We run service robots and cobots in laboratories, test rooms and packing areas that were laid out for people. The robots must use the tools, bottles, handles and switches that are already there, and two-jaw grippers drop or miss too many of them. We need a left robot hand with four fingers, a thumb and its own powered wrist, which bolts to the arms we have.

Our own technicians repair the hands. A finger that has been hit must come off as a unit and be replaced on site with hand tools. An emergency stop cuts the supply. The hand must then keep hold of what it carries, and someone must still be able to free a trapped object or person by hand. People reach in around the robots, so the wrist must not trap a finger. The rooms are dry, at 5 to 40 °C.

The arm's cable ends in an eight-pole GX16 plug rated 5 A. It carries the supply, CAN, RS485 and TTL serial. Some robots will use wireless LAN instead.

The maker builds robot attachments in small series. It can spend €10,000 on tooling for this product, and two fitters assemble it.

| Need | Target or limit |
|---|---|
| Volume | 100 a year |
| Driven axes | 16: three in each finger, two in the thumb, two in the wrist |
| Payload in a wrapping grasp, arm at any roll | 2 kg |
| Peak push at the middle of a straight finger's tip pad | 10 N |
| Push on the palm | 50 N |
| Open hand to fist | 2 s at most |
| Finger spread, at any knuckle angle | ±8° |
| Wrist, in any direction | 25° |
| Palm without thumb | 110 mm wide, 45 mm deep at most |
| Arm flange to middle fingertip | 440 mm at most |
| Mass with arm adapter | 1.25 kg at most |
| Supply | 24 V nominal, 10 to 30 V, 110 W at most |
| Arm flange | ISO 9409-1-50-4-M6 |
| Finger gap at the wrist | 25 mm (ISO 13854) |
| Finger replacement | 45 min |
| Price | €12,000 |

# The design

**What a fingertip asks of its knuckle**

I start with the 10 N push, because it sizes the motors. With hinges 40 and 31 mm apart and a tip of 28.5 mm, the middle of the tip pad lies about 90 mm from the knuckle. The knuckle therefore needs 10 x 0.090 = 0.90 N m. The hand must also hold its grip without power, so every drive has to lock itself.

Motors in the forearm with tendons would make light fingers. But the tendons would cross a wrist that moves 25° every way, and each finger swap would mean threading and tensioning them again. I put the motors in the hand.

For the knuckle I choose bought linear servos with a self-locking lead screw: 100 N, 12 mm stroke, 10 x 13.2 mm in section. One servo for bending and one for spreading would leave at best 100 N x 6.9 mm = 0.69 N m for the bend, about three quarters of what is needed. So both push side by side on one horn, 11.2 mm apart. Equal travel bends the finger and unequal travel spreads it. At mid-range they give 2 x 100 x 6.9 = 1.38 N m. Bending through 90° takes 6.93 x √2 = 9.8 mm of stroke and leaves 1.1 mm at each end. A spread of 10° takes 5.6 x sin 10° = 0.97 mm, so it is available at every knuckle angle.

The horn's lever shrinks to about 4.8 mm when the finger is straight at the knuckle. There the push asks 0.90 / (2 x 0.0048) = 94 N of each servo. Geared for 70 N, the pair would give only 0.67 N m, or 7.5 N at the pad. The gearing for 100 N gives 2 x 100 x 0.0048 = 0.96 N m, and runs at 12.6 mm/s instead of 18. Bending through 90° then takes 9.8 / 12.6 = 0.8 s.

A stainless cross carries both knuckle axes. Its 3 mm trunnions run in bronze bushes in the side plates, and it rocks on a 2 mm pin in a steel post. The post stands on the frame with two dowels and one M2.5 screw, so the finger comes off with its post.

**A middle joint that holds by itself**

The middle joint needs its own motor inside a finger 19 mm wide. An 8 mm gearmotor gives 0.1 N m at its peak. A bevel pair would need 7:1 to reach 0.7 N m, and with a wheel of 11.6 mm its pinion would be 1.7 mm across. It would not lock either. A worm at 20:1 fits along the finger. At an assumed efficiency of 35% it gives 0.1 x 20 x 0.35 = 0.7 N m, and 200 rpm becomes 60°/s.

The wheel's pitch radius is 5 mm, so the teeth carry 0.7 / 0.005 = 140 N. On one tooth of module 0.5 and 4 mm width that is roughly 200 MPa in bending. I take phosphor bronze for the wheel and case-hardened 16MnCr5 with polished flanks for the worm. A threaded bronze bush takes the thrust and sets the end float. The worm's free end has a slot, so a small screwdriver can wind a bent digit open without power.

A fourth motor for the tip would add mass and wires. A crossed link from the gear housing bends the tip along with the middle joint instead. The thumb uses the same gear housing, side plates, middle link and tip. A ninth linear servo across the palm swings it.

**Stacking the palm**

Two servos side by side for each finger set a pitch of 22.5 mm, and four fingers make a palm 93.3 mm wide. In depth I have the finger servos at the back, a frame, and the thumb's servo in front: 13.2 + 3.2 + 13.2 mm, plus two walls of 1.3 mm and gaps. That gives 38 mm between the shells' main faces.

The frame is milled from 7075, with bosses for servos and boards in one piece with its 3.2 mm web. The wrist's servos can put at most 6.1 N m through it. Across the holes of its foot screws the section modulus is about 50 mm³, so the stress is 122 MPa, far below yield. Three resin posts 4 mm thick lead a push on the palm pad into the frame and the controller's screws. If one post took all 50 N it would see 4 MPa.

**A wrist with cables through its middle**

Two stacked gearmotors would lengthen the wrist and leave no straight way for cables. I use a hollow cross with two 180 N linear servos behind it, on levers of 17 and 14.5 mm. The supply and data leads rise through its 13 mm bush.

The payload at 107 mm from the wrist asks 2.1 N m, and the 0.6 kg hand about 0.5 N m more. At the worst roll one servo carries 118 N, or 136 N at 30°, where the levers are shorter. A 30° lean on the diagonal takes √(17² + 14.5²) x sin 30° = 11.2 mm of the 12 mm available each way. Metal stops meet at 31° on either axis. A cloth bellows with wire rings closes the gap.

**Twelve covers and €10,000**

The hand has 30 cover pieces in 12 shapes. Even at an assumed €3,000 a mould, injection moulding would cost €36,000, so they are printed in white resin: the fingertips solid, the rest with walls mostly 0.8 to 2 mm thick. The tooling money goes to five simple moulds for the textured rubber pads, and to jigs, a hob and a broach. Side plates are laser-cut from 1.5 mm stainless sheet, and their dowel holes are reamed in a jig. Gear housings, middle links and tip links are milled from 7075; pins, bushes and shafts are turned. Sharing pieces between digits brings most of them to 500 a year or more, which suits jigs and a small lathe.

**Wires and boards**

Four thin wires loop over each knuckle to a small board in the digit, which drives the gearmotor and reads a magnet in the worm wheel. A power board under the back shell makes 8 V in two converters. Their heat goes through a soft pad into a pedestal on the frame. The wrist board holds the fuse. Its inlet socket has three ways and its outlet two, so that a swapped plug cannot bypass the fuse.

**Building and repairing**

The forearm is built first, then cross, yoke, covers, bellows and collar. The frame follows with its boards, then the thumb and four finished fingers, and the shells close last. To change a finger, the technician takes out four side screws, three palm screws, two servo screws and the post screw, pulls three plugs, cuts the silicone bead on the wires, draws the post back off its dowels and lifts the finger out upward.

**Check against the brief**

- Volume: the processes suit 100 a year. Besides jigs and pad moulds, the worm wheel needs its own hob and a broach; tooling and assembly hours are not costed. Whether €10,000 and two fitters are enough must be worked out before release.
- Axes: met, 16.
- Payload: the wrist meets it by calculation, 136 N of 180 N. The grasp is to be tested.
- Fingertip push: not shown. If the worm reaches its assumed 35%, the middle joint gives about 10.2 N, with the linked tip counted. The knuckle gives 0.96 / 0.090 = 10.7 N when straight, where it is weakest, but without friction in its bushes and rod ends. Its screws should hold more than they can push. Both joints have to be measured under load, and one that falls short needs a stronger drive.
- Palm push: frame and posts meet it by calculation, with 50 x 0.0445 = 2.2 N m at the foot screws and 4 MPa in a post; the printed shell is to be tested.
- Fist: met, 90 / 60 = 1.5 s.
- Spread: met, ±10°, when the neighbouring finger makes way.
- Wrist: met, 30°.
- Palm: met, 96.5 mm over the screw heads and 40.5 mm over badge and pad.
- Length: met, 397 mm, and 402 mm with the longer mast named below. That leaves 38 mm for the brake in the finger, but the knuckle keeps its 10 N only up to 0.96 / 10 = 0.096 m from the pad, so the brake may add about 6 mm, less what friction takes.
- Mass: estimated at 1.05 to 1.13 kg; to be weighed.
- Supply: not shown. At their peaks the nine small servos, five gearmotors and two wrist servos take 50 + 27 + 20 = 97 W. Converter losses and logic must fit into the other 13 W; they have to be worked out, or the controller must cap the total. Below 22 V the controller lowers the motor currents to stay within 5 A.
- Flange: met, with four M6 clearance holes and a 6 mm dowel hole on a 50 mm circle, and a 31.5 mm pilot.
- Data: CAN, RS485 and TTL serial have their wires from inlet to controller. The controller's parts, with the radio for wireless LAN, aren't in the model yet, and reception has to be tested.
- Temperature: open. How warm converters and gearmotors get in a room at 40 °C must be calculated, and the hand run at 5 °C and 40 °C.
- Finger gap: missed at the head of the collar's cable tie, which comes to about 23 mm from the forearm tube, and to about 21 mm with both axes leaned to their stops. The collar's rim stays 26 mm from the tube within the controller's 30° limit, and 25.6 mm at the metal stops of either axis. With both axes leaned at once, stops and strokes alone would let it come to about 23 mm, so there the gap rests on the controller. The mast must carry the wrist 5 mm higher above the forearm tube, with wrist servo spacers 5 mm longer, which leaves 21 + 5 = 26 mm. How the hand moves on the longer forearm has to be checked first.
- Finger replacement: to be timed.
- Release without power: missed. A small screwdriver winds a bent middle joint open, but a knuckle is slower to free, since the four side screws and two servo screws must come out first. The back shell must close with catches that open by hand, and under it pull-out pins must replace the servo screws, so that the servos lift out. The thumb's swing pin must pull out from below. The wrist is freed only by cutting the collar's tie and taking out the screws of both rod ends, so it too needs pull-out pins there, and a bellows that opens by hand. How catches and pins stay put in use, and still come free by hand under the load of a grip, has to be worked out and tested.
- Price: not costed; parts and hours must be added up against the €12,000 before release. Printed covers, shared digit pieces and bought servos serve it.

Some weak spots remain. Holding without power counts as missed at the middle joints. It depends on friction in the worm and at its thrust face, since a lead angle of 5.9° is not safe by itself with polished, greased flanks; that needs a test. Each gearmotor must also get a brake that closes without power and holds at least 0.7 / 20 = 0.035 N m at the worm, yet slips under the screwdriver. Its kind and its place have to be worked out. It takes length in the finger, and each added millimetre asks 1 N more of each knuckle servo, which has 6 N to spare before friction. The thumb's swing pushes only about 6.4 N sideways at its pad at the ends of its travel. If the grasp test shows that this can't secure 2 kg at every roll, the swing needs a longer crank or a stronger servo. There are no touch sensors, so grip force is judged from motor current. The finger joints have no seals, which limits the hand to dry rooms.

**A hand that must hold on and let go**

The model that follows lacks the catches and pins for release by hand, the brakes, the electronics on the boards, and the longer mast and spacers. All of them must be worked out and added before its release.

design.py (build123d, millimetres) builds the pieces and their assembly, and ends with product, the parts list, where each made piece names the folder of its shop programs. Its other words: bodies: what moves as one, the first standing still; joins: how the copies of a body hold; joints: a tree, each at 0 in the pose drawn; loops: pins that close a linkage; couples: gears, screws, belts and cables; cables: drawn only; order: each copy with the way it comes from, and how far; show: about six seconds of the product at work; stands: false if it is held, hung or bolted down; mounted: what a wall, door or bench holds; slings: cloth or cord fast to two bodies; yearly: how many are made in a year; spec: the ratings, loads, sizes and flows of such a product; drives: what moves each axis; tools: tool points with their payload; tolerances: datums, sizes and fits that matter, by piece. Part 1 of 4:

FILE: design.py
"""Left robot hand with 16 driven axes: three in each finger, two in the thumb, two in the wrist."""

import functools
import math
from types import SimpleNamespace

from build123d import *


# The hand's own frame: origin on the collar's top, x toward the thumb, y out of the palm, z toward the fingers.
# A link's frame: origin on its joint, x along the hinge, y toward the pad, z along the link. Side outlines are (y, z).

# Threads and fits
PITCH = {1.6: 0.35, 2: 0.4, 2.5: 0.45, 3: 0.5, 4: 0.7, 7: 0.5}
CLEAR = {1.6: 1.8, 2: 2.4, 2.5: 2.7, 3: 3.4, 4: 4.5, 6: 6.6}
SUNK_HEAD = {1.6: 3, 2: 3.8}  # countersunk screws with a cross recess
PAN_HEAD = (4, 1.6)  # M2
RUN_OUT = 3  # pitches of drilled hole under a blind thread
LEAD_IN = 0.3
PRESS = 0.02
TIGHT = 0.01  # holes for the larger locating pins are reamed under size by this
RUN = 0.03
PIN_D = 2  # dowels and link pins
MILL_POSITION, JIG_POSITION = 0.02, 0.04  # zones of a dowel's holes: the tight one, and the one in plate or post that is reamed RUN over
BUSH_RUN = 0.07  # a pivot bush loses about 0.015 of it when it is pressed in
JOURNAL = 0.02  # a journal is so much under its size, and its flanged bush is reamed RUN over it
PLAY = 0.05  # at each thrust face
FLANGE_T = 0.4  # of the bronze bushes
SMALL_BUSH = SimpleNamespace(bore=3, d=4, length=1.5, flange=5.4)  # knuckles, middle joints and the thumb's swing
JOINT_BUSH = SimpleNamespace(bore=4.5, d=5.5, length=2.1, flange=6.6)
WORM_BUSH = SimpleNamespace(bore=2.5, d=3.5, length=2, flange=4.4)
SET_SCREW = (1.6, 2)

# Knuckles: little, ring, middle, index
FINGER_PITCH = 22.5
LITTLE_X = -27
KNUCKLE_Y = -2.4
KNUCKLE_Z = (97.4, 107.9, 118.4, 113.1)
FINGER_X = tuple(LITTLE_X + k * FINGER_PITCH for k in range(4))
KNUCKLES = tuple(zip(FINGER_X, KNUCKLE_Z))

SPREAD_RANGE, KNUCKLE_RANGE, MIDDLE_RANGE = 10, 90, 90
SWING_RANGE, THUMB_RANGE, WRIST_RANGE = 90, 60, 30
KNUCKLE_POSE = (50, 50, 50, 47)
MIDDLE_POSE = (38, 44, 67, 69, 30)
SWING_POSE = 30

# Shells
WALL = 1.3
LEFT_X, RIGHT_X = -39.9, 53.4
BACK_Y, SEAM_Y, SEAM_GAP = -18, 2.8, 0.3
PALM_Y = 20
FOOT_Z, SLOPE_Z, KNEE_Z = 0.3, 22, 33
FOOT_LEFT_X, FOOT_RIGHT_X, FOOT_BACK_Y, FOOT_PALM_Y = -28.5, 27.5, -15.5, 16.5
BACK_FACET, FOOT_FACET, PALM_FACET = (3.3, 5.3), (5, 4.5), (6.5, 10.5)
FACET_R = 3
THENAR_Z, THENAR_ANGLE, THENAR_R, NECK_R = 10, 22, 17, 3
RIM_DROP = 1.4  # from a knuckle's axis to the rim behind it
RIM_R = 0.9
PALM_RIM_DROP = 9.2
GROOVE_W, GROOVE_L = 6.2, 46
STEP_WALL, STEP_Y, STEP_ANGLE = 0.9, -11, 45
STEP_RIB, STEP_RIB_DROP = 2.8, (9, 13.5)  # a rib along the foot of each step's wall, below the rod ends
CREASE = ((26, 43.4), (54, 38.4))
CREASE_DEPTH = 0.5
BADGE_AT, BADGE, BADGE_R = (6.4, 38.4), (29.5, 29.5), 5.5
PALM_PAD_AT, PALM_PAD, PALM_PAD_T, PALM_DIAMOND = (-5, 49), (44, 49), 1.5, (3.6, 4.5)
PALM_FIELD_Y, PALM_FIELD_RIM, PALM_PROP, PALM_PROP_D = 21.2, (2.2, 1.2), (-14.5, 44.5), 4  # the raised field under the pad, and a post that carries it
PAD_T, PAD_SEAT, PAD_GAP, PAD_RIM = 1, 0.6, 0.15, 0.3  # the pads of the digits lie within rims of PAD_RIM
DIAMOND, FINE_DIAMOND, GRAIN_W, GRAIN_DEPTH = (2.9, 3.7), (2.4, 3), 0.7, 0.3
SIDE_SCREW_Y, SIDE_SCREW_Z = 1, (43.5, 77.5)
PALM_SCREWS, PALM_POST_Y = ((-15, 15), (15, 15), (29.25, 87)), 8.9

# Collar
COLLAR_R, COLLAR_H, COLLAR_CHAMFER, COLLAR_FLARE = 31, 9.6, 2.4, 28
SKIRT_R, SKIRT_Z, COLLAR_WALL, COLLAR_TOP = 39, -20, 1.6, 2
COLLAR_SCREWS = ((-12, -10), (12, -10), (0, 17))

# Finger: base link
MIDDLE_JOINT = (4, 40)
CRANK = (-4.9, -4.9)
EYE_X = 5.6
HORN_HALF, HORN_R = 2.9, 2.4
CORE_HALF, PLATE_T, PLATE_Y, PLATE_END, PLATE_R = 4.8, 1.5, (-6.2, 4.8), 34.4, 3.3
HORN_DOWELS, HORN_SCREW = ((-4.4, 5.8), (2.4, 5.8)), (-1, 5.8)  # the dowels carry the torque, and the screws only clamp
PLATE_WINDOW, PLATE_THREAD = (-3.8, 2.4, 13, 23), 3.2
HORN_BACK, HORN_FRONT = 4, 7.6
HOUSING_DOWELS, HOUSING_SCREW, BOARD_SCREW_Z = ((2.6, 25.3), (2.6, 32.2)), (2.9, 29.7), 27.7
BASE_COVER_SCREWS, BASE_BOSS_R = ((-0.3, 9.7), (-0.3, 29.7)), 1.5
BASE_HALF, BASE_BACK, BASE_SEAM, BASE_PALM, BASE_LEDGE = 9.5, -8.6, 4.4, 8, 0.3
BASE_WALL, COVER_SKIN, COVER_GAP = 1.3, 0.8, 0.2
HOOD_Z, NOSE_DROP = 40, 1.2
SCOOP_R = 4.1
WIRE_SLOT = (5.8, 3.1, 5.3)  # width, from, to; wide enough for the plug of the wires
BASE_PAD, BASE_PAD_Z, PAD_HOLE = (15, 24), 20.6, 3.5
TRAY_Z, TRAY_FLOOR, TRAY_BEVEL = 4.5, 1.4, (1.3, 4)  # the bevel passes the palm's rim
GUARD_WALL, GUARD_GAP, GUARD_R, GUARD_CHAMFER, GUARD_LIP_Y = 0.9, 0.1, 3.5, 0.8, -1.4  # the guard over the worm wheel ends short of the worm's slot

# Worm drive of the middle joint
MODULE, WHEEL_TEETH, WHEEL_SHIFT, WORM_PITCH_D, BACKLASH = 0.5, 20, 0.2, 4.8, 0.06
WORM_LEAD = math.pi * MODULE
LEAD_ANGLE = math.degrees(math.atan(MODULE / WORM_PITCH_D))
WORM_CENTRES = (MODULE * WHEEL_TEETH + WORM_PITCH_D) / 2 + WHEEL_SHIFT * MODULE
WORM_Y = MIDDLE_JOINT[0] - WORM_CENTRES
WORM_D, WORM_ROOT_D = WORM_PITCH_D + 2 * MODULE, WORM_PITCH_D - 2.5 * MODULE
WORM_HALF, WORM_SHOULDER_D, WORM_BORE = 3, 3.5, 6
WORM_FACES, WORM_ENDS = (-3.8, 3.3), (-8.3, 5.7)  # its thrust faces and its ends, from the middle of its thread
TONGUE_T, TONGUE_L, RELEASE_SLOT = 1.2, 1.6, (0.5, 0.8)
THRUST_THREAD, THRUST_L, THRUST_THREAD_L, THRUST_CHAMFER, THRUST_SLOT = 7, 2.8, 1.5, 0.4, (1.5, 0.4)
THRUST_SEAT_D, THRUST_TRAVEL, THRUST_SCREW_Z = THRUST_THREAD - PITCH[THRUST_THREAD], 0.2, 35.3  # the bush can be set so far each way
WHEEL_W, RIM_W, WHEEL_D, THROAT_D, THROAT_R = 4.4, 4, 11.6, MODULE * (WHEEL_TEETH + 2 + 2 * WHEEL_SHIFT), 2.5
WHEEL_PITCH_R, TOOTH_ANGLE, HOB_R = MODULE * WHEEL_TEETH / 2, 360 / WHEEL_TEETH, WORM_PITCH_D / 2 + 1.25 * MODULE
WHEEL_SECTOR, WHEEL_HUB_R, WHEEL_FILLET = (189, 333), 4, 0.8  # from the magnet; eight teeth cover the joint's range
MAGNET, MAGNET_SEAT, WHEEL_TURN = (3, 1), 2.7, -2 * TOOTH_ANGLE  # at half of the range the magnet faces its sensor
WHEEL_SQUARE, LINK_SQUARE, SQUARE_R, SQUARE_PRESS, SHAFT_END_D = 3.3, 4.8, 0.8, 0.03, 2.5
MOTOR_D, MOTOR_L, MOTOR_FACE_Z, NOSE_D, NOSE_L, NOSE_FLAT, MOTOR_HUB_D, MOTOR_SCREW_Z = 8, 21, 30.6, 7, 2.4, 2.7, 4, 31.9
TAIL_Z, TAIL_Y = 23.6, (0.8, 4.4)
HOUSING_TOP, HOUSING_END, CHEEK_R = -7.6, 45.8, 4.2
WHEEL_ROOM = ((0.5, 33.9, 49), (-1, 34.9, 49), (-1.8, 36.6, 43.4))  # the steps of the wheel's slot: floor, from, to
ANCHOR_PIN_L = 3.4

# Knuckle cross and post
CROSS_R, CROSS_FLAT, CROSS_HALF, CROSS_SLOT = 3.8, 2.8, CORE_HALF - FLANGE_T - PLAY, (6.6, 2.6)
POST_T, POST_R, POST_FOOT, POST_TOP, POST_BOTTOM = 2.5, 2.3, 14, -9, -15.4
POST_HOLE_Z, POST_DOWEL_X = -12.2, 4.8
BUSH_D, BUSH_L, SPREAD_PIN_L = 3, 2.2, 7

# Finger: middle link and tip
TIP_JOINT = (-1.5, 31)
TIP_SET = 9  # the tip of a straight finger stands bent by this
ANCHOR, TIP_CRANK = (-3, 3.6), (4, 4.5)  # ends of the coupling link, from the middle joint and from the tip joint
COUPLER_X, COUPLER_T, COUPLER_W, COUPLER_R = -5.5, 1, 2.2, 2
COUPLER_TAPER = (6, 25)  # from and to where its back runs in from the eye to the bar
FORK_IN, FORK_OUT, FORK_R, FORK_END_R = 6.2, 7.9, 5.2, 3.2
FORK_BOSS_X = 5  # the cheek that takes the torque is thicker
HEEL_STOP, HEEL_Y, HEEL_R = 2, -3, 1  # so far past straight the heel of that cheek lands on the end of the side plate
WEB_Y, WEB_Z, WEB_NOTCH_Z = (-FORK_R, -3.6), (7.5, 25), 14  # the coupling link dips into the notch
RIB_HALF, RIB_Z, RIB_TOP, RIB_SCREW_Z = 2.5, (7.5, 20), 1.8, 9.7
MIDDLE_COVER_SCREWS = ((-2, 12), (-2, 25))
MIDDLE_HALF, MIDDLE_BACK, MIDDLE_SEAM, MIDDLE_PALM, MIDDLE_PALM_R = 9.2, -8.4, 2, 6.2, 13
MIDDLE_CHEEK_R, TIP_CHEEK_R, CHEEK_CHAMFER = 6.6, 5.8, 0.6
MIDDLE_PALM_Z, MIDDLE_PAD_Z, MIDDLE_PAD_W = (7.5, 25), (12, 24), 13
MIDDLE_SLOPE, NOTCH_BEAD_R, RIB_SCREW_Y = 3.9, 1, 3.2
TIP_HUB_R, TIP_BOSS_R, TIP_BOSS_HALF, TIP_EAR_R, TIP_EAR_IN, TIP_TANG = 3.3, 2.4, 6.1, 2.3, 2.6, 12.5
TIP_TANG_Y, TIP_SLOT_Y = (-3.8, 1), 2.7
TIP_SCREW = (-2, 9.2)
TIP_HALF, TIP_L = 8.5, 28.5
TIP_FACET = ((7.1, 11.5), (3.6, 28))
PIN_HEAD = (3.2, 0.6)

# Linear drives of the hand
DRIVE_SECTION, DRIVE_R, DRIVE_BODY, DRIVE_CLOSED, DRIVE_STROKE = (10, 13.2), 4.8, (3.8, 50), 61, 12
DRIVE_Y, ROD_GUIDE, DRIVE_NOSE = -8.4, 8, (16, 0.6)  # before its gears a case is slimmer: how long, and by how much
DRIVE_SHORTEST = DRIVE_CLOSED + DRIVE_STROKE / 2 + CRANK[1]  # the crank's 90 degrees lie in the middle of the stroke, and leave 1.1 at each end to spread
ROD_SET = 0.3  # a rod end stands so far off its rod, and is set by half turns
SMALL_EYE = SimpleNamespace(bore=2.5, ball=5.4, neck=3.6, collar=4.8, width=5.4, cone=0, ring=6.8, ring_w=3, shank=8.5, stud=5, rod=4)
KNUCKLE_HEAD = (5.5, 1.2)

# Thumb
THUMB_AT, THUMB_LEAN, THUMB_RISE = (40, 15.5, 36), 15, 62
THUMB_CRANK, CRANK_Z, CRANK_R = (CRANK[0], -CRANK[1]), (5.4, 10), 2.6
BLOCK_Z, BLOCK_SHOULDER, BARREL_R, SWING_PIN, SWING_SCREW_Z = (-9, 17.3), 7.9, 3.3, (3, 35), 14
EAR_T, EAR_W, EAR_R, EAR_SCREW_X, EAR_GAP, EAR_SEAT = 4, 11, 5, 3.2, FLANGE_T + PLAY, 0.5
EAR_Z = (BLOCK_Z[0] - EAR_GAP, BLOCK_Z[1] + EAR_GAP)
THUMB_DRIVE_Y = 11.6
THUMB_BAY = (-10.6, -35, 27)  # the palm shell's bay: inward, down and up from the swing axis
THUMB_WIRE_Z = -17

# Palm frame
FRAME_Y, FRAME_GAP, FRAME_RIB = (-0.6, 2.6), 0.4, 7.5
FRAME_WINDOW = (4, 19, 24, 35)
BOSS_D, SMALL_BOSS_D, WIRE_HOLE_DROP = 5.2, 4.6, 19.4
WIRE_BUSH, WRIST_BUSH, BUSH_FLANGE = (6, 7, 3.5), (13, 14, 6), 0.8  # bore, outside, length; the plugs pass through them
FOOT_SCREW_X, FOOT_SCREW_Z, CABLE_GAP = (-17, -9.5, 9.5, 17), 4.5, (11, 17)
TAIL_RELIEF, TAIL_RELIEF_DEPTH = (20.4, 26, 7.2, 16.4), 1  # under the pins of the power board's VH socket
PEDESTAL_AT, PEDESTAL, THERMAL_PAD_T, THERMAL_PAD_SQUEEZE = (28, 24.4), (12, 14), 1, 0.2  # under both converters and their diodes

# Boards; outlines and places are (x, z), and a socket is (family, ways, x, z of its mouth, the way it faces)
BOARD_T, FINGER_BOARD_T = 1.2, 0.8
SOCKET = {"SH": SimpleNamespace(name="JST SH", pitch=1, rim=1.5, step=0.5, deep=4.3, enters=3.1, out=2, high=2.9, amps=1, grams=0.03),
          "ACH": SimpleNamespace(name="JST ACH", pitch=1.2, rim=1.5, step=0.6, deep=4.3, enters=3.7, out=0.5, high=1.4, amps=2, grams=0.02),  # its plug is laid in from above
          "Clasp": SimpleNamespace(name="Molex Pico-Clasp", pitch=1, rim=1.5, step=0.5, deep=5.2, enters=3.6, out=2, high=3.2, amps=1.5, grams=0.04),
          "VH": SimpleNamespace(name="JST VH", pitch=3.96, rim=1.95, step=0, deep=15.4, enters=8, out=2, high=8.5, amps=10, grams=0.35)}
SOCKET_INSET, ACH_FLOOR, ACH_SILL = 0.8, 0.2, (0.4, 0.6)
UP, DOWN, LEFT, RIGHT = 180, 0, -90, 90
POWER_Y, CONTROL_Y, WRIST_BOARD_Y = -3.6, 5.2, 10  # the pins of a VH socket stand 2.5 out of its board, and stay 1.5 off the metal
POWER_OUTLINE = ((-21, 6), (-7, 6), (-7, 17, 1), (9, 17, 1), (9, 6), (25.6, 6), (25.6, 13.2, 1), (42, 21), (47, 27), (47, 39), (10, 39), (10, 32.5, 1), (-12, 32.5), (-12, 24, 1), (-21, 24))
POWER_SCREWS = ((-2, 21), (42.5, 29.3))
POWER_SOCKETS = (("SH", 3, -21, 12, LEFT), ("SH", 3, -21, 19.5, LEFT), ("SH", 3, -5.8, 32.5, UP), ("SH", 3, 5.4, 32.5, UP), ("SH", 3, 14.5, 39, UP),
                 ("SH", 3, 21.5, 39, UP), ("SH", 3, 30.6, 39, UP), ("SH", 3, 41.8, 39, UP), ("VH", 2, 9, 11.8, LEFT), ("Clasp", 8, -6.1, 12, RIGHT))
CONTROL_OUTLINE = ((-34, 49), (12, 49), (12, 64.5, 1), (34, 64.5), (34, 82), (-13.5, 82), (-13.5, 72, 1), (-34, 72))
CONTROL_SCREWS = ((-15.75, 63), (6.75, 63))
CONTROL_SOCKETS = (("SH", 4, -27, 72, UP), ("SH", 4, -9.4, 82, UP), ("SH", 4, -1.4, 82, UP), ("SH", 4, 6.6, 82, UP), ("SH", 4, 12, 54.5, RIGHT),
                   ("SH", 8, -8.5, 49, DOWN), ("Clasp", 8, -20.5, 48.1, DOWN), ("SH", 3, -30, 49, DOWN))
WRIST_OUTLINE = ((-16, -96), (16, -96), (16, -52), (-16, -52))  # on this board z counts from the wrist's centre
WRIST_BOARD_SCREWS = ((0, -83), (0, -71))
# The inlet's supply plug has three ways, the middle one empty, so that it closes no circuit on the hand's two-way socket behind the fuse
WRIST_SOCKETS = (("SH", 3, -16, -74, LEFT), ("SH", 3, 16, -74, RIGHT), ("VH", 3, 9, -96, DOWN), ("SH", 6, -7.5, -96, DOWN), ("VH", 2, 9, -52, UP), ("SH", 8, -7.5, -52, UP))
FINGER_OUTLINE = ((-4.6, 9), (4.6, 9), (4.6, 33.9), (-4.6, 33.9))
FINGER_SOCKETS = (("ACH", 4, 0, 11, DOWN), ("ACH", 2, 1.4, 20.4, RIGHT))
BULK_AT, BULK_POCKET, BULK_POCKET_DEPTH = (-0.3, 10.2), (4.4, 2.6), 0.6  # the finger board's 1206 capacitor, 1.8 high at most, and its pocket in the palm cover
SENSOR_Z = 31.4  # in the finger's middle plane, 22.5 from the next magnet

# Wires
FINE_WIRE, MOTOR_WIRE, POWER_WIRE, RIBBON = 0.7, 0.5, 1.5, 0.7
LEAD_X, WRIST_LEAD_X = 4.3, 6.3  # from a drive's axis to its lead
LEAD_SIDES = (1, -1, 1, 1, 1, -1, -1, -1)

# Wrist and forearm
WRIST_Z = -22
YOKE_R, YOKE_T, TAB_T, TAB_H, TAB_HALF, LUG_Y = 23, 4, 6, 9, 21, -20.5
WRIST_CROSS_HALF, WRIST_CROSS_T, WRIST_BORE, YOKE_BORE_Y, WRIST_PIN = 11.6, 8, WRIST_BUSH[1], -3.5, (4, 8)
WRIST_PIN_SEAT = WRIST_PIN[0] - PRESS  # reamed H7 for ISO 2338 m6 pins, which carry the hand and are held by this fit alone
WRIST_BEARING, WRIST_FLANGE_T = SimpleNamespace(bore=4, d=5.5, length=3.25, flange=9.5), 0.75
WRIST_EAR_R, WRIST_EAR = 6, (12.4, 15.9)
WRIST_STOP = WRIST_RANGE + 1  # here the cross lands on the mast's shoulders, and the yoke's pads on the mast's ears
SHOULDER_X, STOP_PAD = 8, (8.5, 13.5, 3)  # a pad: from, to, half its width
WRIST_BALL, WRIST_FOOT_BALL = (14.5, -17), (14.5, -14.5, -142)
LARGE_EYE = SimpleNamespace(bore=3, ball=8, neck=4, collar=5.5, width=10, cone=0.75, ring=11, ring_w=3.4, shank=12, stud=6, rod=6)
WRIST_DRIVE_D, WRIST_DRIVE_BODY, WRIST_CLOSED, WRIST_STROKE = 15, (8, 74), 88, 24
ROD_SPACER = (5.5, 20, 6)  # across flats, length, stud
MAST_HALF, MAST_FOOT_HALF, FORK_DEPTH, MAST_SCREW_X, MAST_DOWEL_X = 8, 20, 24, 7, 16
MAST_WINDOWS = ((-138, -110), (-88, -74), (-66, -52))
BASE_Z, BASE_T, BASE_LIP, SPIGOT_D, SPIGOT_H, BASE_SKIRT_D = -153, 6, 1.5, 38, 10, 52
TUBE_D, TUBE_WALL, TUBE_TOP = 63, 1.6, -66
CLOTH, CUFF, LOWER_CUFF_Z, PLEATS, PLEAT_R, PLEAT_RING = 0.7, 4.5, -76, 7, (34, 41), 1.6
TIE, TIE_HEAD, TIE_BITE = (3.6, 1.2), (6.4, 6.2, 4.6), 0.1  # the lower tie squeezes the cloth by so much from each side
PILLAR_Z, PILLAR_D, PILLAR_FLOOR, PILLAR_ROOT = -70, 6.6, 2, (18, 8)  # its root: across, and long
INLET_Z, INLET_Y, INLET_WINDOW = -138, 24.5, 21.6
BRACKET_T, BRACKET_R, BRACKET_SCREW_X = 2, 12.5, 5
ADAPTER_D, ADAPTER_T = 64, 10
FLANGE_PCD, FLANGE_PILOT, FLANGE_PILOT_H, FLANGE_DOWEL, FLANGE_BORE = 50, 31.5, 4, 6, 24  # ISO 9409-1-50-4-M6
RADIAL = (45, 135, 225, 315)
KEY_R, KEY_ANGLE, KEY_PIN, KEY_PROUD = 22.5, 290, (3, 8), 3  # the forearm goes on its adapter one way only
LOCK_Z = BASE_Z - BASE_T - (SPIGOT_H + BASE_LIP) / 2
ARM_Z = BASE_Z - BASE_T - SPIGOT_H - ADAPTER_T
HAND_Z = FLANGE_PILOT_H - ARM_Z

# GX16 panel socket
INLET_RING = 7  # pins round the middle one
INLET_PC = 7.6  # pins' circle
INLET_PIND = 1  # pin diameter
INLET_THREAD = 16  # thread, pitch 1 mm
INLET_FLAT = 7.4  # from the axis to the flat on the thread
INLET_FRONT = 11.5  # from the panel's back to the front end
INLET_FLANGE = 19  # flange diameter
INLET_FT = 2.5  # flange thickness
INLET_REAR = 16  # diameter behind the flange
INLET_BACK = 7.5  # from the panel's back to the insert's end
INLET_CUP = 4.5  # length of the solder cups
INLET_L = 23.5  # length overall
INLET_INSIDE = 13.2  # bore for the plug
INLET_NUT = 18  # nut across flats
INLET_NUTT = 2  # nut thickness

SIDES = (-1, 1)
PLAN = Plane.XZ  # the hand seen from its back: (x, z), normal -y


def sin(angle):
    return math.sin(math.radians(angle))


def cos(angle):
    return math.cos(math.radians(angle))


def tan(angle):
    return math.tan(math.radians(angle))


def bent(point, angle):
    """A point (y, z) of a link, after the link has bent toward its pad."""
    y, z = point
    return y * cos(angle) + z * sin(angle), z * cos(angle) - y * sin(angle)


def plus(a, b):
    return tuple(u + v for u, v in zip(a, b))


COUPLER_L = math.dist(ANCHOR, plus(TIP_JOINT, bent(TIP_CRANK, TIP_SET)))


def outline(*corners):
    """A face through corners (u, v), or (u, v, radius) where a corner is rounded."""
    points, turns = [Vector(*c[:2]) for c in corners], []
    for k, corner in enumerate(corners):
        here = points[k]
        back, on = (points[k - 1] - here).normalized(), (points[(k + 1) % len(points)] - here).normalized()
        radius, half = corner[2] if len(corner) > 2 else 0, back.get_angle(on) / 2
        if radius:
            crown = here + (back + on).normalized() * (radius / sin(half) - radius)
            turns.append((here + back * (radius / tan(half)), crown, here + on * (radius / tan(half))))
        else:
            turns.append((here,))
    edges = []
    for turn, following in zip(turns, turns[1:] + turns[:1]):
        if len(turn) == 3:
            edges.append(Edge.make_three_point_arc(*turn))
        if (turn[-1] - following[0]).length > 1e-6:
            edges.append(Edge.make_line(turn[-1], following[0]))
    face = Face(Wire(edges))
    return face if face.normal_at().Z > 0 else -face


def both_sides(*corners):
    """An outline that is symmetric about its v axis, from the corners of its right half."""
    return outline(*corners, *((-c[0], *c[1:]) for c in reversed(corners) if c[0]))


def disc(at, radius):
    return Pos(*at) * Face(Wire.make_circle(radius))


def strip(u0, u1, v0, v1, radius=0):
    return outline((u0, v0, radius), (u1, v0, radius), (u1, v1, radius), (u0, v1, radius))


def along_x(face, x0, x1, mode=Mode.ADD):
    """Extrudes an outline (y, z)."""
    extrude(Plane.YZ.offset(x0) * face, x1 - x0, dir=(1, 0, 0), mode=mode)


def along_y(face, y0, y1, mode=Mode.ADD):
    """Extrudes an outline (x, z)."""
    extrude(PLAN.offset(-y0) * face, y1 - y0, dir=(0, 1, 0), mode=mode)


def along_z(face, z0, z1, mode=Mode.ADD):
    """Extrudes an outline (x, y)."""
    extrude(Plane.XY.offset(z0) * face, z1 - z0, dir=(0, 0, 1), mode=mode)


def turned(*corners, at=Plane.XY, mode=Mode.ADD):
    """Revolves an outline (radius, height) about the normal of a plane."""
    revolve(at * (Plane.XZ * outline(*corners)), Axis(at.origin, at.z_dir), mode=mode)


def hole(at, way, d, depth, mouth=0, point=False):
    """A hole from a face inward; mouth is the diameter of its countersink or lead-in."""
    lead = [(mouth / 2, 0), (d / 2, (mouth - d) / 2)] if mouth else [(d / 2, 0)]
    tip = depth + (d / 2 / tan(59) if point else 0)
    turned((0, 0), *lead, (d / 2, depth), (0, tip), at=Plane(at, z_dir=way), mode=Mode.SUBTRACT)


def tapped(at, way, size, depth):
    """A blind thread with the tap drill's hole under it."""
    hole(at, way, size - PITCH[size], depth + RUN_OUT * PITCH[size], point=True)
    hole(at, way, size, depth)


def sunk(at, way, size, depth):
    """The hole for a countersunk screw."""
    hole(at, way, size + 0.2, depth, mouth=SUNK_HEAD[size])


def grain(size, diamond, height):
    """Two sets of crossing V grooves that leave a diamond texture on a face at that height."""
    angle = math.degrees(math.atan2(*diamond))
    step = diamond[0] * cos(angle)
    count = math.ceil((size[0] * cos(angle) + size[1] * sin(angle)) / step / 2)
    vee = both_sides((0, height - GRAIN_DEPTH), (GRAIN_W, height + GRAIN_DEPTH))
    groove = Solid.extrude(PLAN.offset(sum(size) / 2) * vee, (0, sum(size), 0))
    return [[Rot(0, 0, side * angle) * Pos((k + 0.5) * step, 0, 0) * groove for k in range(-count, count)] for side in SIDES]


def textured_pad(face, diamond, thickness=PAD_T):
    with BuildPart() as pad:
        along_z(face, 0, thickness)
        size = face.bounding_box().size
        for grooves in grain((size.X, size.Y), diamond, thickness):
            add(grooves, mode=Mode.SUBTRACT)
    return pad.part


# ---------------------------------------------------------------- shells of the palm

SWING_FRAME = Pos(*THUMB_AT) * Rot(0, -THUMB_LEAN, 0)
STEP_X = tuple(x + FINGER_PITCH / 2 for x in FINGER_X[:3])
SKY_Z = max(KNUCKLE_Z) + 10


def palm_outline(inset=0):
    """The palm seen from its back: a knee on the little finger's side, a round thenar on the thumb's."""
    thenar_z = THENAR_Z + (RIGHT_X - FOOT_RIGHT_X) * tan(THENAR_ANGLE)
    face = outline((FOOT_LEFT_X, FOOT_Z), (FOOT_LEFT_X, -10), (FOOT_RIGHT_X, -10), (FOOT_RIGHT_X, THENAR_Z, NECK_R), (RIGHT_X, thenar_z, THENAR_R),
                   (RIGHT_X, SKY_Z + 10), (LEFT_X, SKY_Z + 10), (LEFT_X, KNEE_Z))
    return Face(face.outer_wire().offset_2d(-inset, Kind.INTERSECTION)) if inset else face


def palm_section(left, back, front, facet, inset):
    """The little finger's side of a level section; the thumb's side runs out."""
    far = RIGHT_X + 10
    face = outline((left, back + facet[1], FACET_R), (left + facet[0], back, FACET_R), (far, back), (far, front),
                   (left + PALM_FACET[0], front, FACET_R), (left, front - PALM_FACET[1], FACET_R))
    return Face(face.outer_wire().offset_2d(-inset, Kind.INTERSECTION)) if inset else face


@functools.cache
def palm_body(inset=0):
    """The outside of both shells, or with an inset the room in them."""
    taper = (FOOT_LEFT_X - LEFT_X) / (KNEE_Z - FOOT_Z)
    rows = ((FOOT_Z, FOOT_LEFT_X, FOOT_BACK_Y, FOOT_PALM_Y, FOOT_FACET), (SLOPE_Z, LEFT_X + taper * (KNEE_Z - SLOPE_Z), BACK_Y, PALM_Y, BACK_FACET),
            (KNEE_Z, LEFT_X, BACK_Y, PALM_Y, BACK_FACET), (SKY_Z, LEFT_X, BACK_Y, PALM_Y, BACK_FACET))
    thenar_z = THENAR_Z + (RIGHT_X - FOOT_RIGHT_X) * tan(THENAR_ANGLE)
    shift, far = inset * tan((90 - THENAR_ANGLE) / 2), LEFT_X - 10
    with BuildPart() as thumb_side:
        along_y(outline((far, -10), (FOOT_RIGHT_X - inset, -10), (FOOT_RIGHT_X - inset, THENAR_Z + shift, NECK_R + inset),
                        (RIGHT_X - inset, thenar_z + shift, THENAR_R - inset), (RIGHT_X - inset, SKY_Z + 10), (far, SKY_Z + 10)), BACK_Y + inset, PALM_Y - inset)
        for y, (across, deep) in ((BACK_Y + inset, BACK_FACET), (PALM_Y - inset, PALM_FACET)):
            slope = math.degrees(math.atan2(across, deep))
            share = 1 + inset * (1 / cos(slope) - 1 - tan(slope)) / across
            flat = min(thumb_side.faces(), key=lambda f: abs(f.center().Y - y))
            chamfer([e for e in flat.edges() if e.center().X > FOOT_RIGHT_X - 5], across * share, deep * share, reference=flat)
        fillet([e for e in thumb_side.edges() if e.center().X > FOOT_RIGHT_X - 12 and e.bounding_box().size.Y < 1e-3 and -10 < e.center().Z < SKY_Z], FACET_R - inset)
    with BuildPart() as body:
        loft([Plane.XY.offset(z) * palm_section(*row, inset) for z, *row in rows], ruled=True)
        add(thumb_side.part, mode=Mode.INTERSECT)
    return body.part


def groove(k, inset=0):
    """The V groove between two fingers; its floor rises to the back's face."""
    top, half = min(KNUCKLE_Z[k:k + 2]) - RIM_DROP, GROOVE_W / 2
    apex, rise = BACK_Y + half + inset * math.sqrt(2), half / GROOVE_L
    with BuildPart() as cut:
        along_z(Pos(STEP_X[k], apex) * both_sides((0, 0), (2 * half, -2 * half)), top - 1.2 * GROOVE_L, SKY_Z)
        split(bisect_by=Plane((0, BACK_Y + inset, top - GROOVE_L), z_dir=(0, -1, rise)))
    return cut.part


def skyline(drop):
    """All that lies above the stepped rim; each step's wall belongs to the higher finger."""
    corners = [(LEFT_X - 5, SKY_Z + 5), (LEFT_X - 5, KNUCKLE_Z[0] - drop)]
    for x, left, right in zip(STEP_X, KNUCKLE_Z, KNUCKLE_Z[1:]):
        x -= math.copysign(STEP_WALL / 2, right - left)
        corners += [(x, left - drop), (x, right - drop)]
    return outline(*corners, (RIGHT_X + 5, KNUCKLE_Z[3] - drop), (RIGHT_X + 5, SKY_Z + 5))


def make_back_shell():
    with BuildPart() as room:
        add(palm_body(WALL))
        add([groove(k, WALL) for k in range(3)], mode=Mode.SUBTRACT)
        for x, left, right in zip(STEP_X, KNUCKLE_Z, KNUCKLE_Z[1:]):  # walls of the steps
            high = max(left, right) - RIM_DROP
            rib_top, foot = (high - drop for drop in STEP_RIB_DROP)
            for top, thick in ((high + 1, STEP_WALL), (rib_top, STEP_RIB)):  # the rib lies on the higher finger's side
                along_x(outline((BACK_Y, foot - 6), (STEP_Y - 3, foot), (KNUCKLE_Y, foot), (KNUCKLE_Y, top), (BACK_Y, top)),
                        *sorted(x + math.copysign(1, right - left) * (t - STEP_WALL / 2) for t in (0, thick)), Mode.SUBTRACT)
    with BuildPart() as shell:
        add(palm_body())
        split(bisect_by=PLAN.offset(-SEAM_Y))
        add([groove(k) for k in range(3)], mode=Mode.SUBTRACT)
        along_y(skyline(RIM_DROP), BACK_Y - 1, PALM_Y, Mode.SUBTRACT)
        rims = [z - RIM_DROP for z in KNUCKLE_Z]
        fillet([e for e in shell.edges() if any(abs(e.center().Z - z) < 1e-3 for z in rims) and abs(e.center().Y - BACK_Y) < 1e-3], RIM_R)
        add(room.part, mode=Mode.SUBTRACT)
        for x, z in ((LEFT_X, rims[0]), (RIGHT_X, rims[3])):  # the side walls fall toward the palm
            along_x(outline((-10, z), (-6, z, 6), (-0.3, z - 3, 6), (SEAM_Y + 0.5, z - 7.6), (SEAM_Y + 0.5, z + 2), (-10, z + 2)), x - 2 * WALL, x + 2 * WALL, Mode.SUBTRACT)
        for x, left, right in zip(STEP_X, rims, rims[1:]):  # and so do the steps
            z, reach = max(left, right), SEAM_Y - STEP_Y
            along_x(outline((STEP_Y - 2, z), (STEP_Y, z, 4), (SEAM_Y, z - reach * tan(STEP_ANGLE)), (SEAM_Y, z + 2), (STEP_Y - 2, z + 2)), x - 1, x + 1, Mode.SUBTRACT)
        (x0, z0), (x1, z1) = CREASE  # the crease above the thenar
        loft([Plane.YZ.offset(x) * outline((BACK_Y - 1, z + 3), (y, z + 3), (y + CREASE_DEPTH, z), (y, z - 1), (BACK_Y - 1, z - 1))
              for x, y, z in ((x0, BACK_Y - CREASE_DEPTH - 0.05, z0), (x1, BACK_Y + 0.05, z1))], ruled=True, mode=Mode.SUBTRACT)
        along_y(Pos(*BADGE_AT) * pad_outline(BADGE, BADGE_R, PAD_GAP), BACK_Y - 1, BACK_Y + PAD_SEAT, Mode.SUBTRACT)
        for z in SIDE_SCREW_Z:
            hole((LEFT_X, SIDE_SCREW_Y, z), (1, 0, 0), 2.2, WALL + 0.5)
            hole((RIGHT_X, SIDE_SCREW_Y, z), (-1, 0, 0), 2.2, WALL + 0.5)
    return shell.part


def thumb_bay(inset=0):
    """The room in which the thumb's base swings."""
    inward, down, up = THUMB_BAY
    with BuildPart() as bay:
        along_y(strip(inward - inset, 40, down, up + inset, 3 + inset), -20, 20)
    return SWING_FRAME * bay.part


def palm_roof(k, inset=0):
    """What is cut from the palm shell in front of a finger, so that this can close."""
    z = KNUCKLE_Z[k] - PALM_RIM_DROP - inset
    return outline((SEAM_Y - 1, z), (SEAM_Y + 1, z), (PALM_Y + 1, z - 13), (PALM_Y + 1, SKY_Z + 1), (SEAM_Y - 1, SKY_Z + 1))


def make_palm_shell():
    bodies = []
    for inset in (0, WALL):
        with BuildPart() as body:
            add(palm_body(inset))
            split(bisect_by=PLAN.offset(-SEAM_Y - (0 if inset else SEAM_GAP)), keep=Keep.BOTTOM)
            for k, x in enumerate(FINGER_X):
                reach = FINGER_PITCH / 2 + inset
                along_x(palm_roof(k, 1.2 * inset), x - reach - 5 * (k == 0), x + reach + 5 * (k == 3), Mode.SUBTRACT)
            add(thumb_bay(inset), mode=Mode.SUBTRACT)
        bodies.append(body.part)
    with BuildPart() as shell:
        add(bodies[0])
        add(bodies[1], mode=Mode.SUBTRACT)
        with Locations(SWING_FRAME * Pos(THUMB_BAY[0], -10, CRANK_Z[1] + SMALL_EYE.width / 2)):  # way for the swing drive
            Box(8, 24, 10, mode=Mode.SUBTRACT)
        for x, z in PALM_SCREWS:
            with BuildPart():
                along_y(disc((x, z), 3.3), PALM_POST_Y, PALM_Y)
                add(palm_body(WALL / 2), mode=Mode.INTERSECT)
            hole((x, PALM_Y, z), (0, -1, 0), 4.4, PALM_Y - PALM_POST_Y - 2)
            hole((x, PALM_Y, z), (0, -1, 0), CLEAR[2], PALM_Y - PALM_POST_Y)
        with Locations(SWING_FRAME * Pos(THUMB_BAY[0], -11.5, THUMB_WIRE_Z)):  # way for the thumb's wires
            Box(8, 20, 5, mode=Mode.SUBTRACT)
        loft([PLAN.offset(-y) * Pos(*PALM_PAD_AT) * pad_outline(PALM_PAD, BADGE_R, rim) for y, rim in zip((PALM_Y - WALL / 2, PALM_FIELD_Y), PALM_FIELD_RIM)], ruled=True)
        along_y(Pos(*PALM_PAD_AT) * pad_outline(PALM_PAD, BADGE_R, PAD_GAP), PALM_FIELD_Y - PAD_SEAT, PALM_FIELD_Y, Mode.SUBTRACT)
        for at, foot in ((PALM_PROP, FRAME_Y[1]), *((at, CONTROL_Y + BOARD_T + PAN_HEAD[1]) for at in CONTROL_SCREWS)):  # posts lead the grip into the frame and the controller's screws
            along_y(disc(at, PALM_PROP_D / 2), foot, PALM_Y)
    return shell.part


def pad_outline(size, radius, gap=0):
    return strip(-size[0] / 2 - gap, size[0] / 2 + gap, -size[1] / 2 - gap, size[1] / 2 + gap, radius + gap)


def make_badge():
    return textured_pad(pad_outline(BADGE, BADGE_R), DIAMOND)


def make_palm_pad():
    return textured_pad(pad_outline(PALM_PAD, BADGE_R), PALM_DIAMOND, PALM_PAD_T)


def make_collar():
    """It tilts with the hand; the bellows is tied to its skirt."""
    with BuildPart() as collar:
        for inset, mode in ((0, Mode.ADD), (COLLAR_WALL, Mode.SUBTRACT)):
            top, r, step = -COLLAR_TOP * bool(inset), COLLAR_R - inset, -COLLAR_H - inset * tan(45 - COLLAR_FLARE / 2)
            turned((0, top), (r - COLLAR_CHAMFER, top, 1), (r, top - COLLAR_CHAMFER, 1), (r, step), (SKIRT_R - inset, step - (SKIRT_R - COLLAR_R) * tan(COLLAR_FLARE), 2.5 - inset),
                   (SKIRT_R - inset, SKIRT_Z), (0, SKIRT_Z), mode=mode)
        along_z(yoke_pad(COVER_GAP), -COLLAR_TOP, 0, Mode.SUBTRACT)
        along_z(disc((0, YOKE_BORE_Y), WRIST_BORE / 2 + 2 * COVER_GAP), -COLLAR_TOP, 0, Mode.SUBTRACT)
        for x, y in COLLAR_SCREWS:
            hole((x, y, 0), (0, 0, -1), CLEAR[2], COLLAR_TOP, mouth=SUNK_HEAD[2])
    return collar.part


def yoke_pad(gap=0):
    return strip(-TAB_HALF - gap, TAB_HALF + gap, YOKE_BORE_Y - gap, FRAME_Y[1] + TAB_T + gap, 1.5)


def forearm_cover(side):
    """Half of the forearm's tube, which lifts off sideways; the half on the palm's side has a window for the inlet."""
    r, bottom, seat = TUBE_D / 2, BASE_Z - BASE_T, side * WRIST_EAR_R
    with BuildPart() as cover:
        turned((r - TUBE_WALL, bottom + 0.5), (r - TUBE_WALL + 0.5, bottom), (r, bottom), (r, TUBE_TOP - 0.5), (r - 0.5, TUBE_TOP), (r - TUBE_WALL, TUBE_TOP))
        split(bisect_by=Plane((0, side * SEAM_GAP / 2, 0), z_dir=(0, side, 0)))
        with BuildPart():  # the pillar to the mast flares into the wall
            turned((0, WRIST_EAR_R), (PILLAR_D / 2, WRIST_EAR_R), (PILLAR_D / 2, r - PILLAR_ROOT[1], 3), (PILLAR_ROOT[0] / 2, r), (0, r), at=Plane((0, 0, PILLAR_Z), z_dir=(0, side, 0)))
            along_z(disc((0, 0), r - TUBE_WALL / 2), bottom, TUBE_TOP, Mode.INTERSECT)
        hole((0, side * r, PILLAR_Z), (0, -side, 0), 4.4, r - WRIST_EAR_R - PILLAR_FLOOR)
        hole((0, seat, PILLAR_Z), (0, side, 0), CLEAR[2], PILLAR_FLOOR)
        for angle in RADIAL[:2] if side > 0 else RADIAL[2:]:
            sunk(*radial(r, BASE_Z - BASE_T / 2, angle), 2, TUBE_WALL + 0.2)
        if side > 0:
            along_y(disc((0, INLET_Z), INLET_WINDOW / 2), INLET_Y, r, Mode.SUBTRACT)
    return cover.part


def make_forearm_front_cover():
    return forearm_cover(1)


def make_forearm_back_cover():
    return forearm_cover(-1)


# ---------------------------------------------------------------- covers of the digits

def base_section(top_half, shoulder, blend, top=BASE_BACK):
    """A small ledge runs along each side, under the slope."""
    return both_sides((BASE_HALF, BASE_SEAM), (BASE_HALF, shoulder), (BASE_HALF - BASE_LEDGE, shoulder), (top_half, top, blend))


def thumb_room():
    """Outline (y, z), in the thumb's base link, of what is left free for the swing block and its ears."""
    corners = ((-20, -30), (20, -30), (20, BLOCK_Z[0] + 2), (1.2, BLOCK_Z[0] + 2), (1.2, CRANK_Z[0] - 1), (BARREL_R + 0.6, CRANK_Z[0] - 1), (BARREL_R + 0.6, 30), (-20, 30))
    return outline(*(bent((-r, a), THUMB_RISE) for r, a in corners))


def base_cover(thumb):
    """A channel over the base link's back and sides that runs out in a hood over the worm."""
    inner, skin = BASE_HALF - BASE_WALL, BASE_BACK + COVER_SKIN
    rows = ((CRANK[1] - 4, 5.2, -6.1, 3), (28, 5.2, -4.7, 1), (HOOD_Z, 6.6, -4.4, 0.6), (HOUSING_END, 5.6, -3.4, 1, BASE_BACK + NOSE_DROP))
    with BuildPart() as cover:
        loft([Plane.XY.offset(z) * base_section(*row) for z, *row in rows], ruled=True)
        along_z(both_sides((inner, BASE_SEAM + 1), (inner, -4.4), (CORE_HALF + 0.1, skin)), CRANK[1] - 5, HOOD_Z, Mode.SUBTRACT)
        along_x(outline((skin, HOOD_Z), (skin + NOSE_DROP, HOUSING_END), (10, HOUSING_END), (10, HOOD_Z)), -CORE_HALF - 0.1, CORE_HALF + 0.1, Mode.SUBTRACT)
        along_x(disc(MIDDLE_JOINT, MIDDLE_CHEEK_R + 0.4), -BASE_HALF, BASE_HALF, Mode.SUBTRACT)
        along_x(outline((10, MIDDLE_JOINT[1]), (-4, MIDDLE_JOINT[1]), (-5.4, HOOD_Z + 2.5), (-6, HOUSING_END), (10, HOUSING_END)), -BASE_HALF, BASE_HALF, Mode.SUBTRACT)
        for side in SIDES:
            for y, z in BASE_COVER_SCREWS:
                along_x(disc((y, z), BASE_BOSS_R), *sorted((side * (CORE_HALF + PLATE_T), side * BASE_HALF)))
                sunk((side * BASE_HALF, y, z), (-side, 0, 0), 1.6, BASE_HALF - CORE_HALF)
        if thumb:
            along_x(thumb_room(), -BASE_HALF, BASE_HALF, Mode.SUBTRACT)
        else:
            along_x(outline((skin - 2, CRANK[1]), CRANK, (CRANK[0] + 1, -3.6), (BASE_SEAM - 3, -3.6, 3), (BASE_SEAM + 1, 0.4), (BASE_SEAM + 1, -10), (skin - 2, -10)), -BASE_HALF, BASE_HALF, Mode.SUBTRACT)
            for side in SIDES:  # scoops for the rod ends
                along_x(disc(CRANK, SCOOP_R), *sorted((side * (HORN_HALF - COVER_GAP), side * BASE_HALF)), Mode.SUBTRACT)
            tongue = (disc(CRANK, CRANK[0] - BASE_BACK) - disc(CRANK, CRANK[0] - skin)) & strip(BASE_BACK - 1, CRANK[0], CRANK[1] - 5, CRANK[1])
            along_x(tongue, COVER_GAP - HORN_HALF, HORN_HALF - COVER_GAP)
        width, z0, z1 = WIRE_SLOT
        along_y(strip(-width / 2, width / 2, z0, z1, 0.5), BASE_BACK - 1, skin + 0.5, Mode.SUBTRACT)
    return cover.part


def make_base_cover():
    return base_cover(thumb=False)


def make_thumb_cover():
    return base_cover(thumb=True)


def wheel_guard():
    """It sits on the cheeks of the gear housing and shuts in the wheel with its grease; its rear wall stands on the finger board."""
    (y, z), rear = MIDDLE_JOINT, WHEEL_ROOM[0][1]
    roof, front, board = y + CHEEK_R + GUARD_GAP, 2 * z - rear, TAIL_Y[1] + FINGER_BOARD_T + GUARD_GAP
    half, nose = CORE_HALF - GUARD_GAP, front + GUARD_WALL
    with BuildPart(mode=Mode.PRIVATE) as guard:
        with BuildSketch(Plane.YZ):
            add(outline((board, rear - COVER_SKIN), (roof, rear - COVER_SKIN), (roof + GUARD_WALL, rear + 1.6, 2), (roof + GUARD_WALL, nose, GUARD_R + GUARD_WALL),
                        (GUARD_LIP_Y, nose), (GUARD_LIP_Y, rear + COVER_GAP), (board, rear + COVER_GAP)))
            add(Face(housing_outline().outer_wire().offset_2d(GUARD_GAP)), mode=Mode.SUBTRACT)
        extrude(amount=half, both=True)
        along_y(both_sides((half, 0), (half, nose - GUARD_CHAMFER), (half - GUARD_CHAMFER, nose)), GUARD_LIP_Y, roof + GUARD_WALL, Mode.INTERSECT)
        along_x(outline((GUARD_LIP_Y, rear), (roof, rear, GUARD_R), (roof, front, GUARD_R), (GUARD_LIP_Y, front)), -SLOT_HALF, SLOT_HALF, Mode.SUBTRACT)
    return guard.part

def base_palm_cover(thumb):
    """A tray over the finger board. Its ribs stand on the side plates and lead the grip into them; its lips stand inside the base cover."""
    inner, floor, seam, rib = BASE_HALF - BASE_WALL - COVER_GAP, BASE_PALM - TRAY_FLOOR, BASE_SEAM + COVER_GAP, PLATE_Y[1]
    end, face = WHEEL_ROOM[0][1], BASE_PALM + PAD_RIM
    with BuildPart() as cover:
        along_z(both_sides((inner, BASE_SEAM - 1.2), (inner, seam), (BASE_HALF - 0.3, seam), (BASE_PAD[0] / 2 + 0.7, face, 0.3)), TRAY_Z, end)
        along_z(both_sides((inner - COVER_SKIN, 0), (inner - COVER_SKIN, rib), (CORE_HALF, rib), (CORE_HALF, floor, 0.5)), 0, end, Mode.SUBTRACT)
        along_x(outline((face - TRAY_BEVEL[0], TRAY_Z), (face, TRAY_Z), (face, TRAY_Z + TRAY_BEVEL[1])), -BASE_HALF, BASE_HALF, Mode.SUBTRACT)
        for side in SIDES:  # the lips lie between the plates' screws
            for z0, z1 in ((0, 10), (22, end)):
                along_x(strip(0, seam, z0, z1), *sorted((side * CORE_HALF, side * BASE_HALF)), Mode.SUBTRACT)
            along_x(outline((0, end - 1.3), (seam, end - 1.3), (face, end - 0.3), (face, end), (0, end)), *sorted((side * (CORE_HALF + 1), side * BASE_HALF)), Mode.SUBTRACT)
        along_y(Pos(*BULK_AT) * pad_outline(BULK_POCKET, 0.5), floor, floor + BULK_POCKET_DEPTH, Mode.SUBTRACT)
        add(wheel_guard())
        along_y(disc((0, BOARD_SCREW_Z), 1.9), TAIL_Y[1] + FINGER_BOARD_T, BASE_PALM)
        sunk((0, BASE_PALM, BOARD_SCREW_Z), (0, -1, 0), 1.6, 3)
        if thumb:
            along_y(disc((0, BOARD_SCREW_Z), SUNK_HEAD[1.6] / 2), BASE_PALM, face, Mode.SUBTRACT)
            along_x(thumb_room(), -BASE_HALF, BASE_HALF, Mode.SUBTRACT)
        else:
            along_y(Pos(0, BASE_PAD_Z) * pad_outline(BASE_PAD, 1.5, PAD_GAP), BASE_PALM, face, Mode.SUBTRACT)
    return cover.part


def make_base_palm_cover():
    return base_palm_cover(thumb=False)


def make_thumb_palm_cover():
    return base_palm_cover(thumb=True)


def make_base_pad():
    # The cover's screw is reached through a hole
    return textured_pad(pad_outline(BASE_PAD, 1.5) - disc((0, BASE_PAD_Z - BOARD_SCREW_Z), PAD_HOLE / 2), FINE_DIAMOND)


def make_middle_cover():
    """A channel whose cheeks hide both hinges."""
    inner, skin, start = FORK_OUT + COVER_GAP, MIDDLE_BACK + COVER_SKIN, HOUSING_END - MIDDLE_JOINT[1] - 1.3
    with BuildPart() as cover:
        along_z(both_sides((MIDDLE_HALF, MIDDLE_SEAM), (MIDDLE_HALF, -5.4, 2.5), (6, MIDDLE_BACK, 4)), -MIDDLE_CHEEK_R, TIP_JOINT[1] + TIP_CHEEK_R)
        with BuildSketch(Plane.YZ) as side_view:
            Circle(MIDDLE_CHEEK_R)
            add(outline((5, 0), (-MIDDLE_CHEEK_R, 0), (MIDDLE_BACK - 0.2, start + 2), (MIDDLE_BACK - 0.2, TIP_JOINT[1] - 3), (TIP_JOINT[0] - TIP_CHEEK_R, TIP_JOINT[1]), (5, TIP_JOINT[1])))
            add(disc(TIP_JOINT, TIP_CHEEK_R))
        extrude(amount=MIDDLE_HALF, both=True, mode=Mode.INTERSECT)
        along_x(disc((MIDDLE_BACK + COVER_GAP, start + 2 + NOTCH_BEAD_R / 2), NOTCH_BEAD_R), -CORE_HALF, CORE_HALF)  # a bead along the notch
        along_z(both_sides((inner, 5), (inner, WEB_Y[0] - COVER_GAP), (5.6, skin)), -10, 40, Mode.SUBTRACT)
        along_y(strip(-CORE_HALF - 0.4, CORE_HALF + 0.4, -10, start + 2), MIDDLE_BACK - 2, 0, Mode.SUBTRACT)  # notch for the gear housing
        for side in SIDES:
            with BuildPart(mode=Mode.SUBTRACT):  # the chamfer round the cheek
                turned((MIDDLE_CHEEK_R - CHEEK_CHAMFER, MIDDLE_HALF), (MIDDLE_CHEEK_R + 0.2, MIDDLE_HALF - CHEEK_CHAMFER - 0.2), (MIDDLE_CHEEK_R + 0.2, MIDDLE_HALF), at=Plane((0, 0, 0), z_dir=(side, 0, 0)))
                split(bisect_by=Plane.XY, keep=Keep.BOTTOM)
            along_x(disc((0, 0), FORK_R - 0.4), *sorted((side * FORK_OUT, side * inner)))  # the cheek bears on the link
            for y, z in MIDDLE_COVER_SCREWS:
                along_x(disc((y, z), 1.7), *sorted((side * FORK_OUT, side * MIDDLE_HALF)))
                sunk((side * MIDDLE_HALF, y, z), (-side, 0, 0), 1.6, 2)
    return cover.part


def make_middle_palm_cover():
    """Its screw lies in the slope that closes it toward the joint."""
    centre, (z0, z1), face = (0, MIDDLE_PALM - MIDDLE_PALM_R), MIDDLE_PALM_Z, MIDDLE_PALM + PAD_RIM
    with BuildPart() as cover:
        along_z(disc(centre, MIDDLE_PALM_R + PAD_RIM) & strip(-FORK_OUT, FORK_OUT, MIDDLE_SEAM, 10), z0, z1)
        along_z(disc(centre, MIDDLE_PALM_R - COVER_SKIN) & strip(COVER_SKIN - FORK_OUT, FORK_OUT - COVER_SKIN, 0, 10), MIDDLE_PAD_Z[0], z1, Mode.SUBTRACT)
        along_y(strip(-RIB_HALF - 1, RIB_HALF + 1, *RIB_Z), RIB_TOP - 0.8, MIDDLE_PALM - 0.6)  # a saddle over the link's rib
        along_y(strip(-RIB_HALF - 0.1, RIB_HALF + 0.1, *RIB_Z), 0, RIB_TOP, Mode.SUBTRACT)
        along_x(outline((0, z1 - 8), (3.4, z1 - 8), (4.4, z1), (0, z1)), COUPLER_X - 0.7, COUPLER_X + 0.7, Mode.SUBTRACT)
        with BuildPart(mode=Mode.SUBTRACT):  # the pad's seat
            along_y(Pos(0, sum(MIDDLE_PAD_Z) / 2) * pad_outline((MIDDLE_PAD_W, MIDDLE_PAD_Z[1] - MIDDLE_PAD_Z[0]), 1.5, PAD_GAP), 0, face + 1)
            along_z(disc(centre, MIDDLE_PALM_R), z0, z1, Mode.SUBTRACT)
        along_x(outline((face - MIDDLE_SLOPE, z0), (face, z0), (face, z0 + MIDDLE_SLOPE)), -FORK_OUT, FORK_OUT, Mode.SUBTRACT)
        hole((0, face, RIB_SCREW_Z), (0, -1, 0), SUNK_HEAD[1.6] + COVER_GAP, face - RIB_SCREW_Y)
        sunk((0, RIB_SCREW_Y, RIB_SCREW_Z), (0, -1, 0), 1.6, RIB_SCREW_Y - RIB_TOP)
    return cover.part


def make_middle_pad():
    """Curved across the finger; its hollow face has its crown at the origin."""
    length, centre = MIDDLE_PAD_Z[1] - MIDDLE_PAD_Z[0], (0, -MIDDLE_PALM_R)
    with BuildPart() as pad:
        along_y(disc(centre, MIDDLE_PALM_R + PAD_T) - disc(centre, MIDDLE_PALM_R), -length / 2, length / 2)
        along_z(pad_outline((MIDDLE_PAD_W, length), 1.5), -5, 5, Mode.INTERSECT)
        across, along = FINE_DIAMOND
        for k in range(-5, 6):  # diamond dimples, in staggered rows
            for j in range(-4, 5):
                if (j + k) % 2 == 0 and abs(k) < 5 and abs(j) < 4:
                    with Locations(Pos(0, j * along / 2, -MIDDLE_PALM_R) * Rot(0, math.degrees(k * across / 2 / MIDDLE_PALM_R), 0) * Pos(0, 0, MIDDLE_PALM_R + PAD_T)):
                        add(dimple(), mode=Mode.SUBTRACT)
    return pad.part


@functools.cache
def dimple():
    across, along = (d / 2 - 0.2 for d in FINE_DIAMOND)
    rim = both_sides((0, -along), (across, 0), (0, along))
    return Solid.make_loft([(Pos(0, 0, -GRAIN_DEPTH) * rim.scale(0.3)).outer_wire(), (Pos(0, 0, 0.02) * rim).outer_wire()], ruled=True)


def tip_pad_plane():
    (y0, z0), (y1, z1) = TIP_FACET
    return Plane((0, (y0 + y1) / 2, (z0 + z1) / 2), x_dir=(-1, 0, 0), z_dir=(0, z1 - z0, y0 - y1))
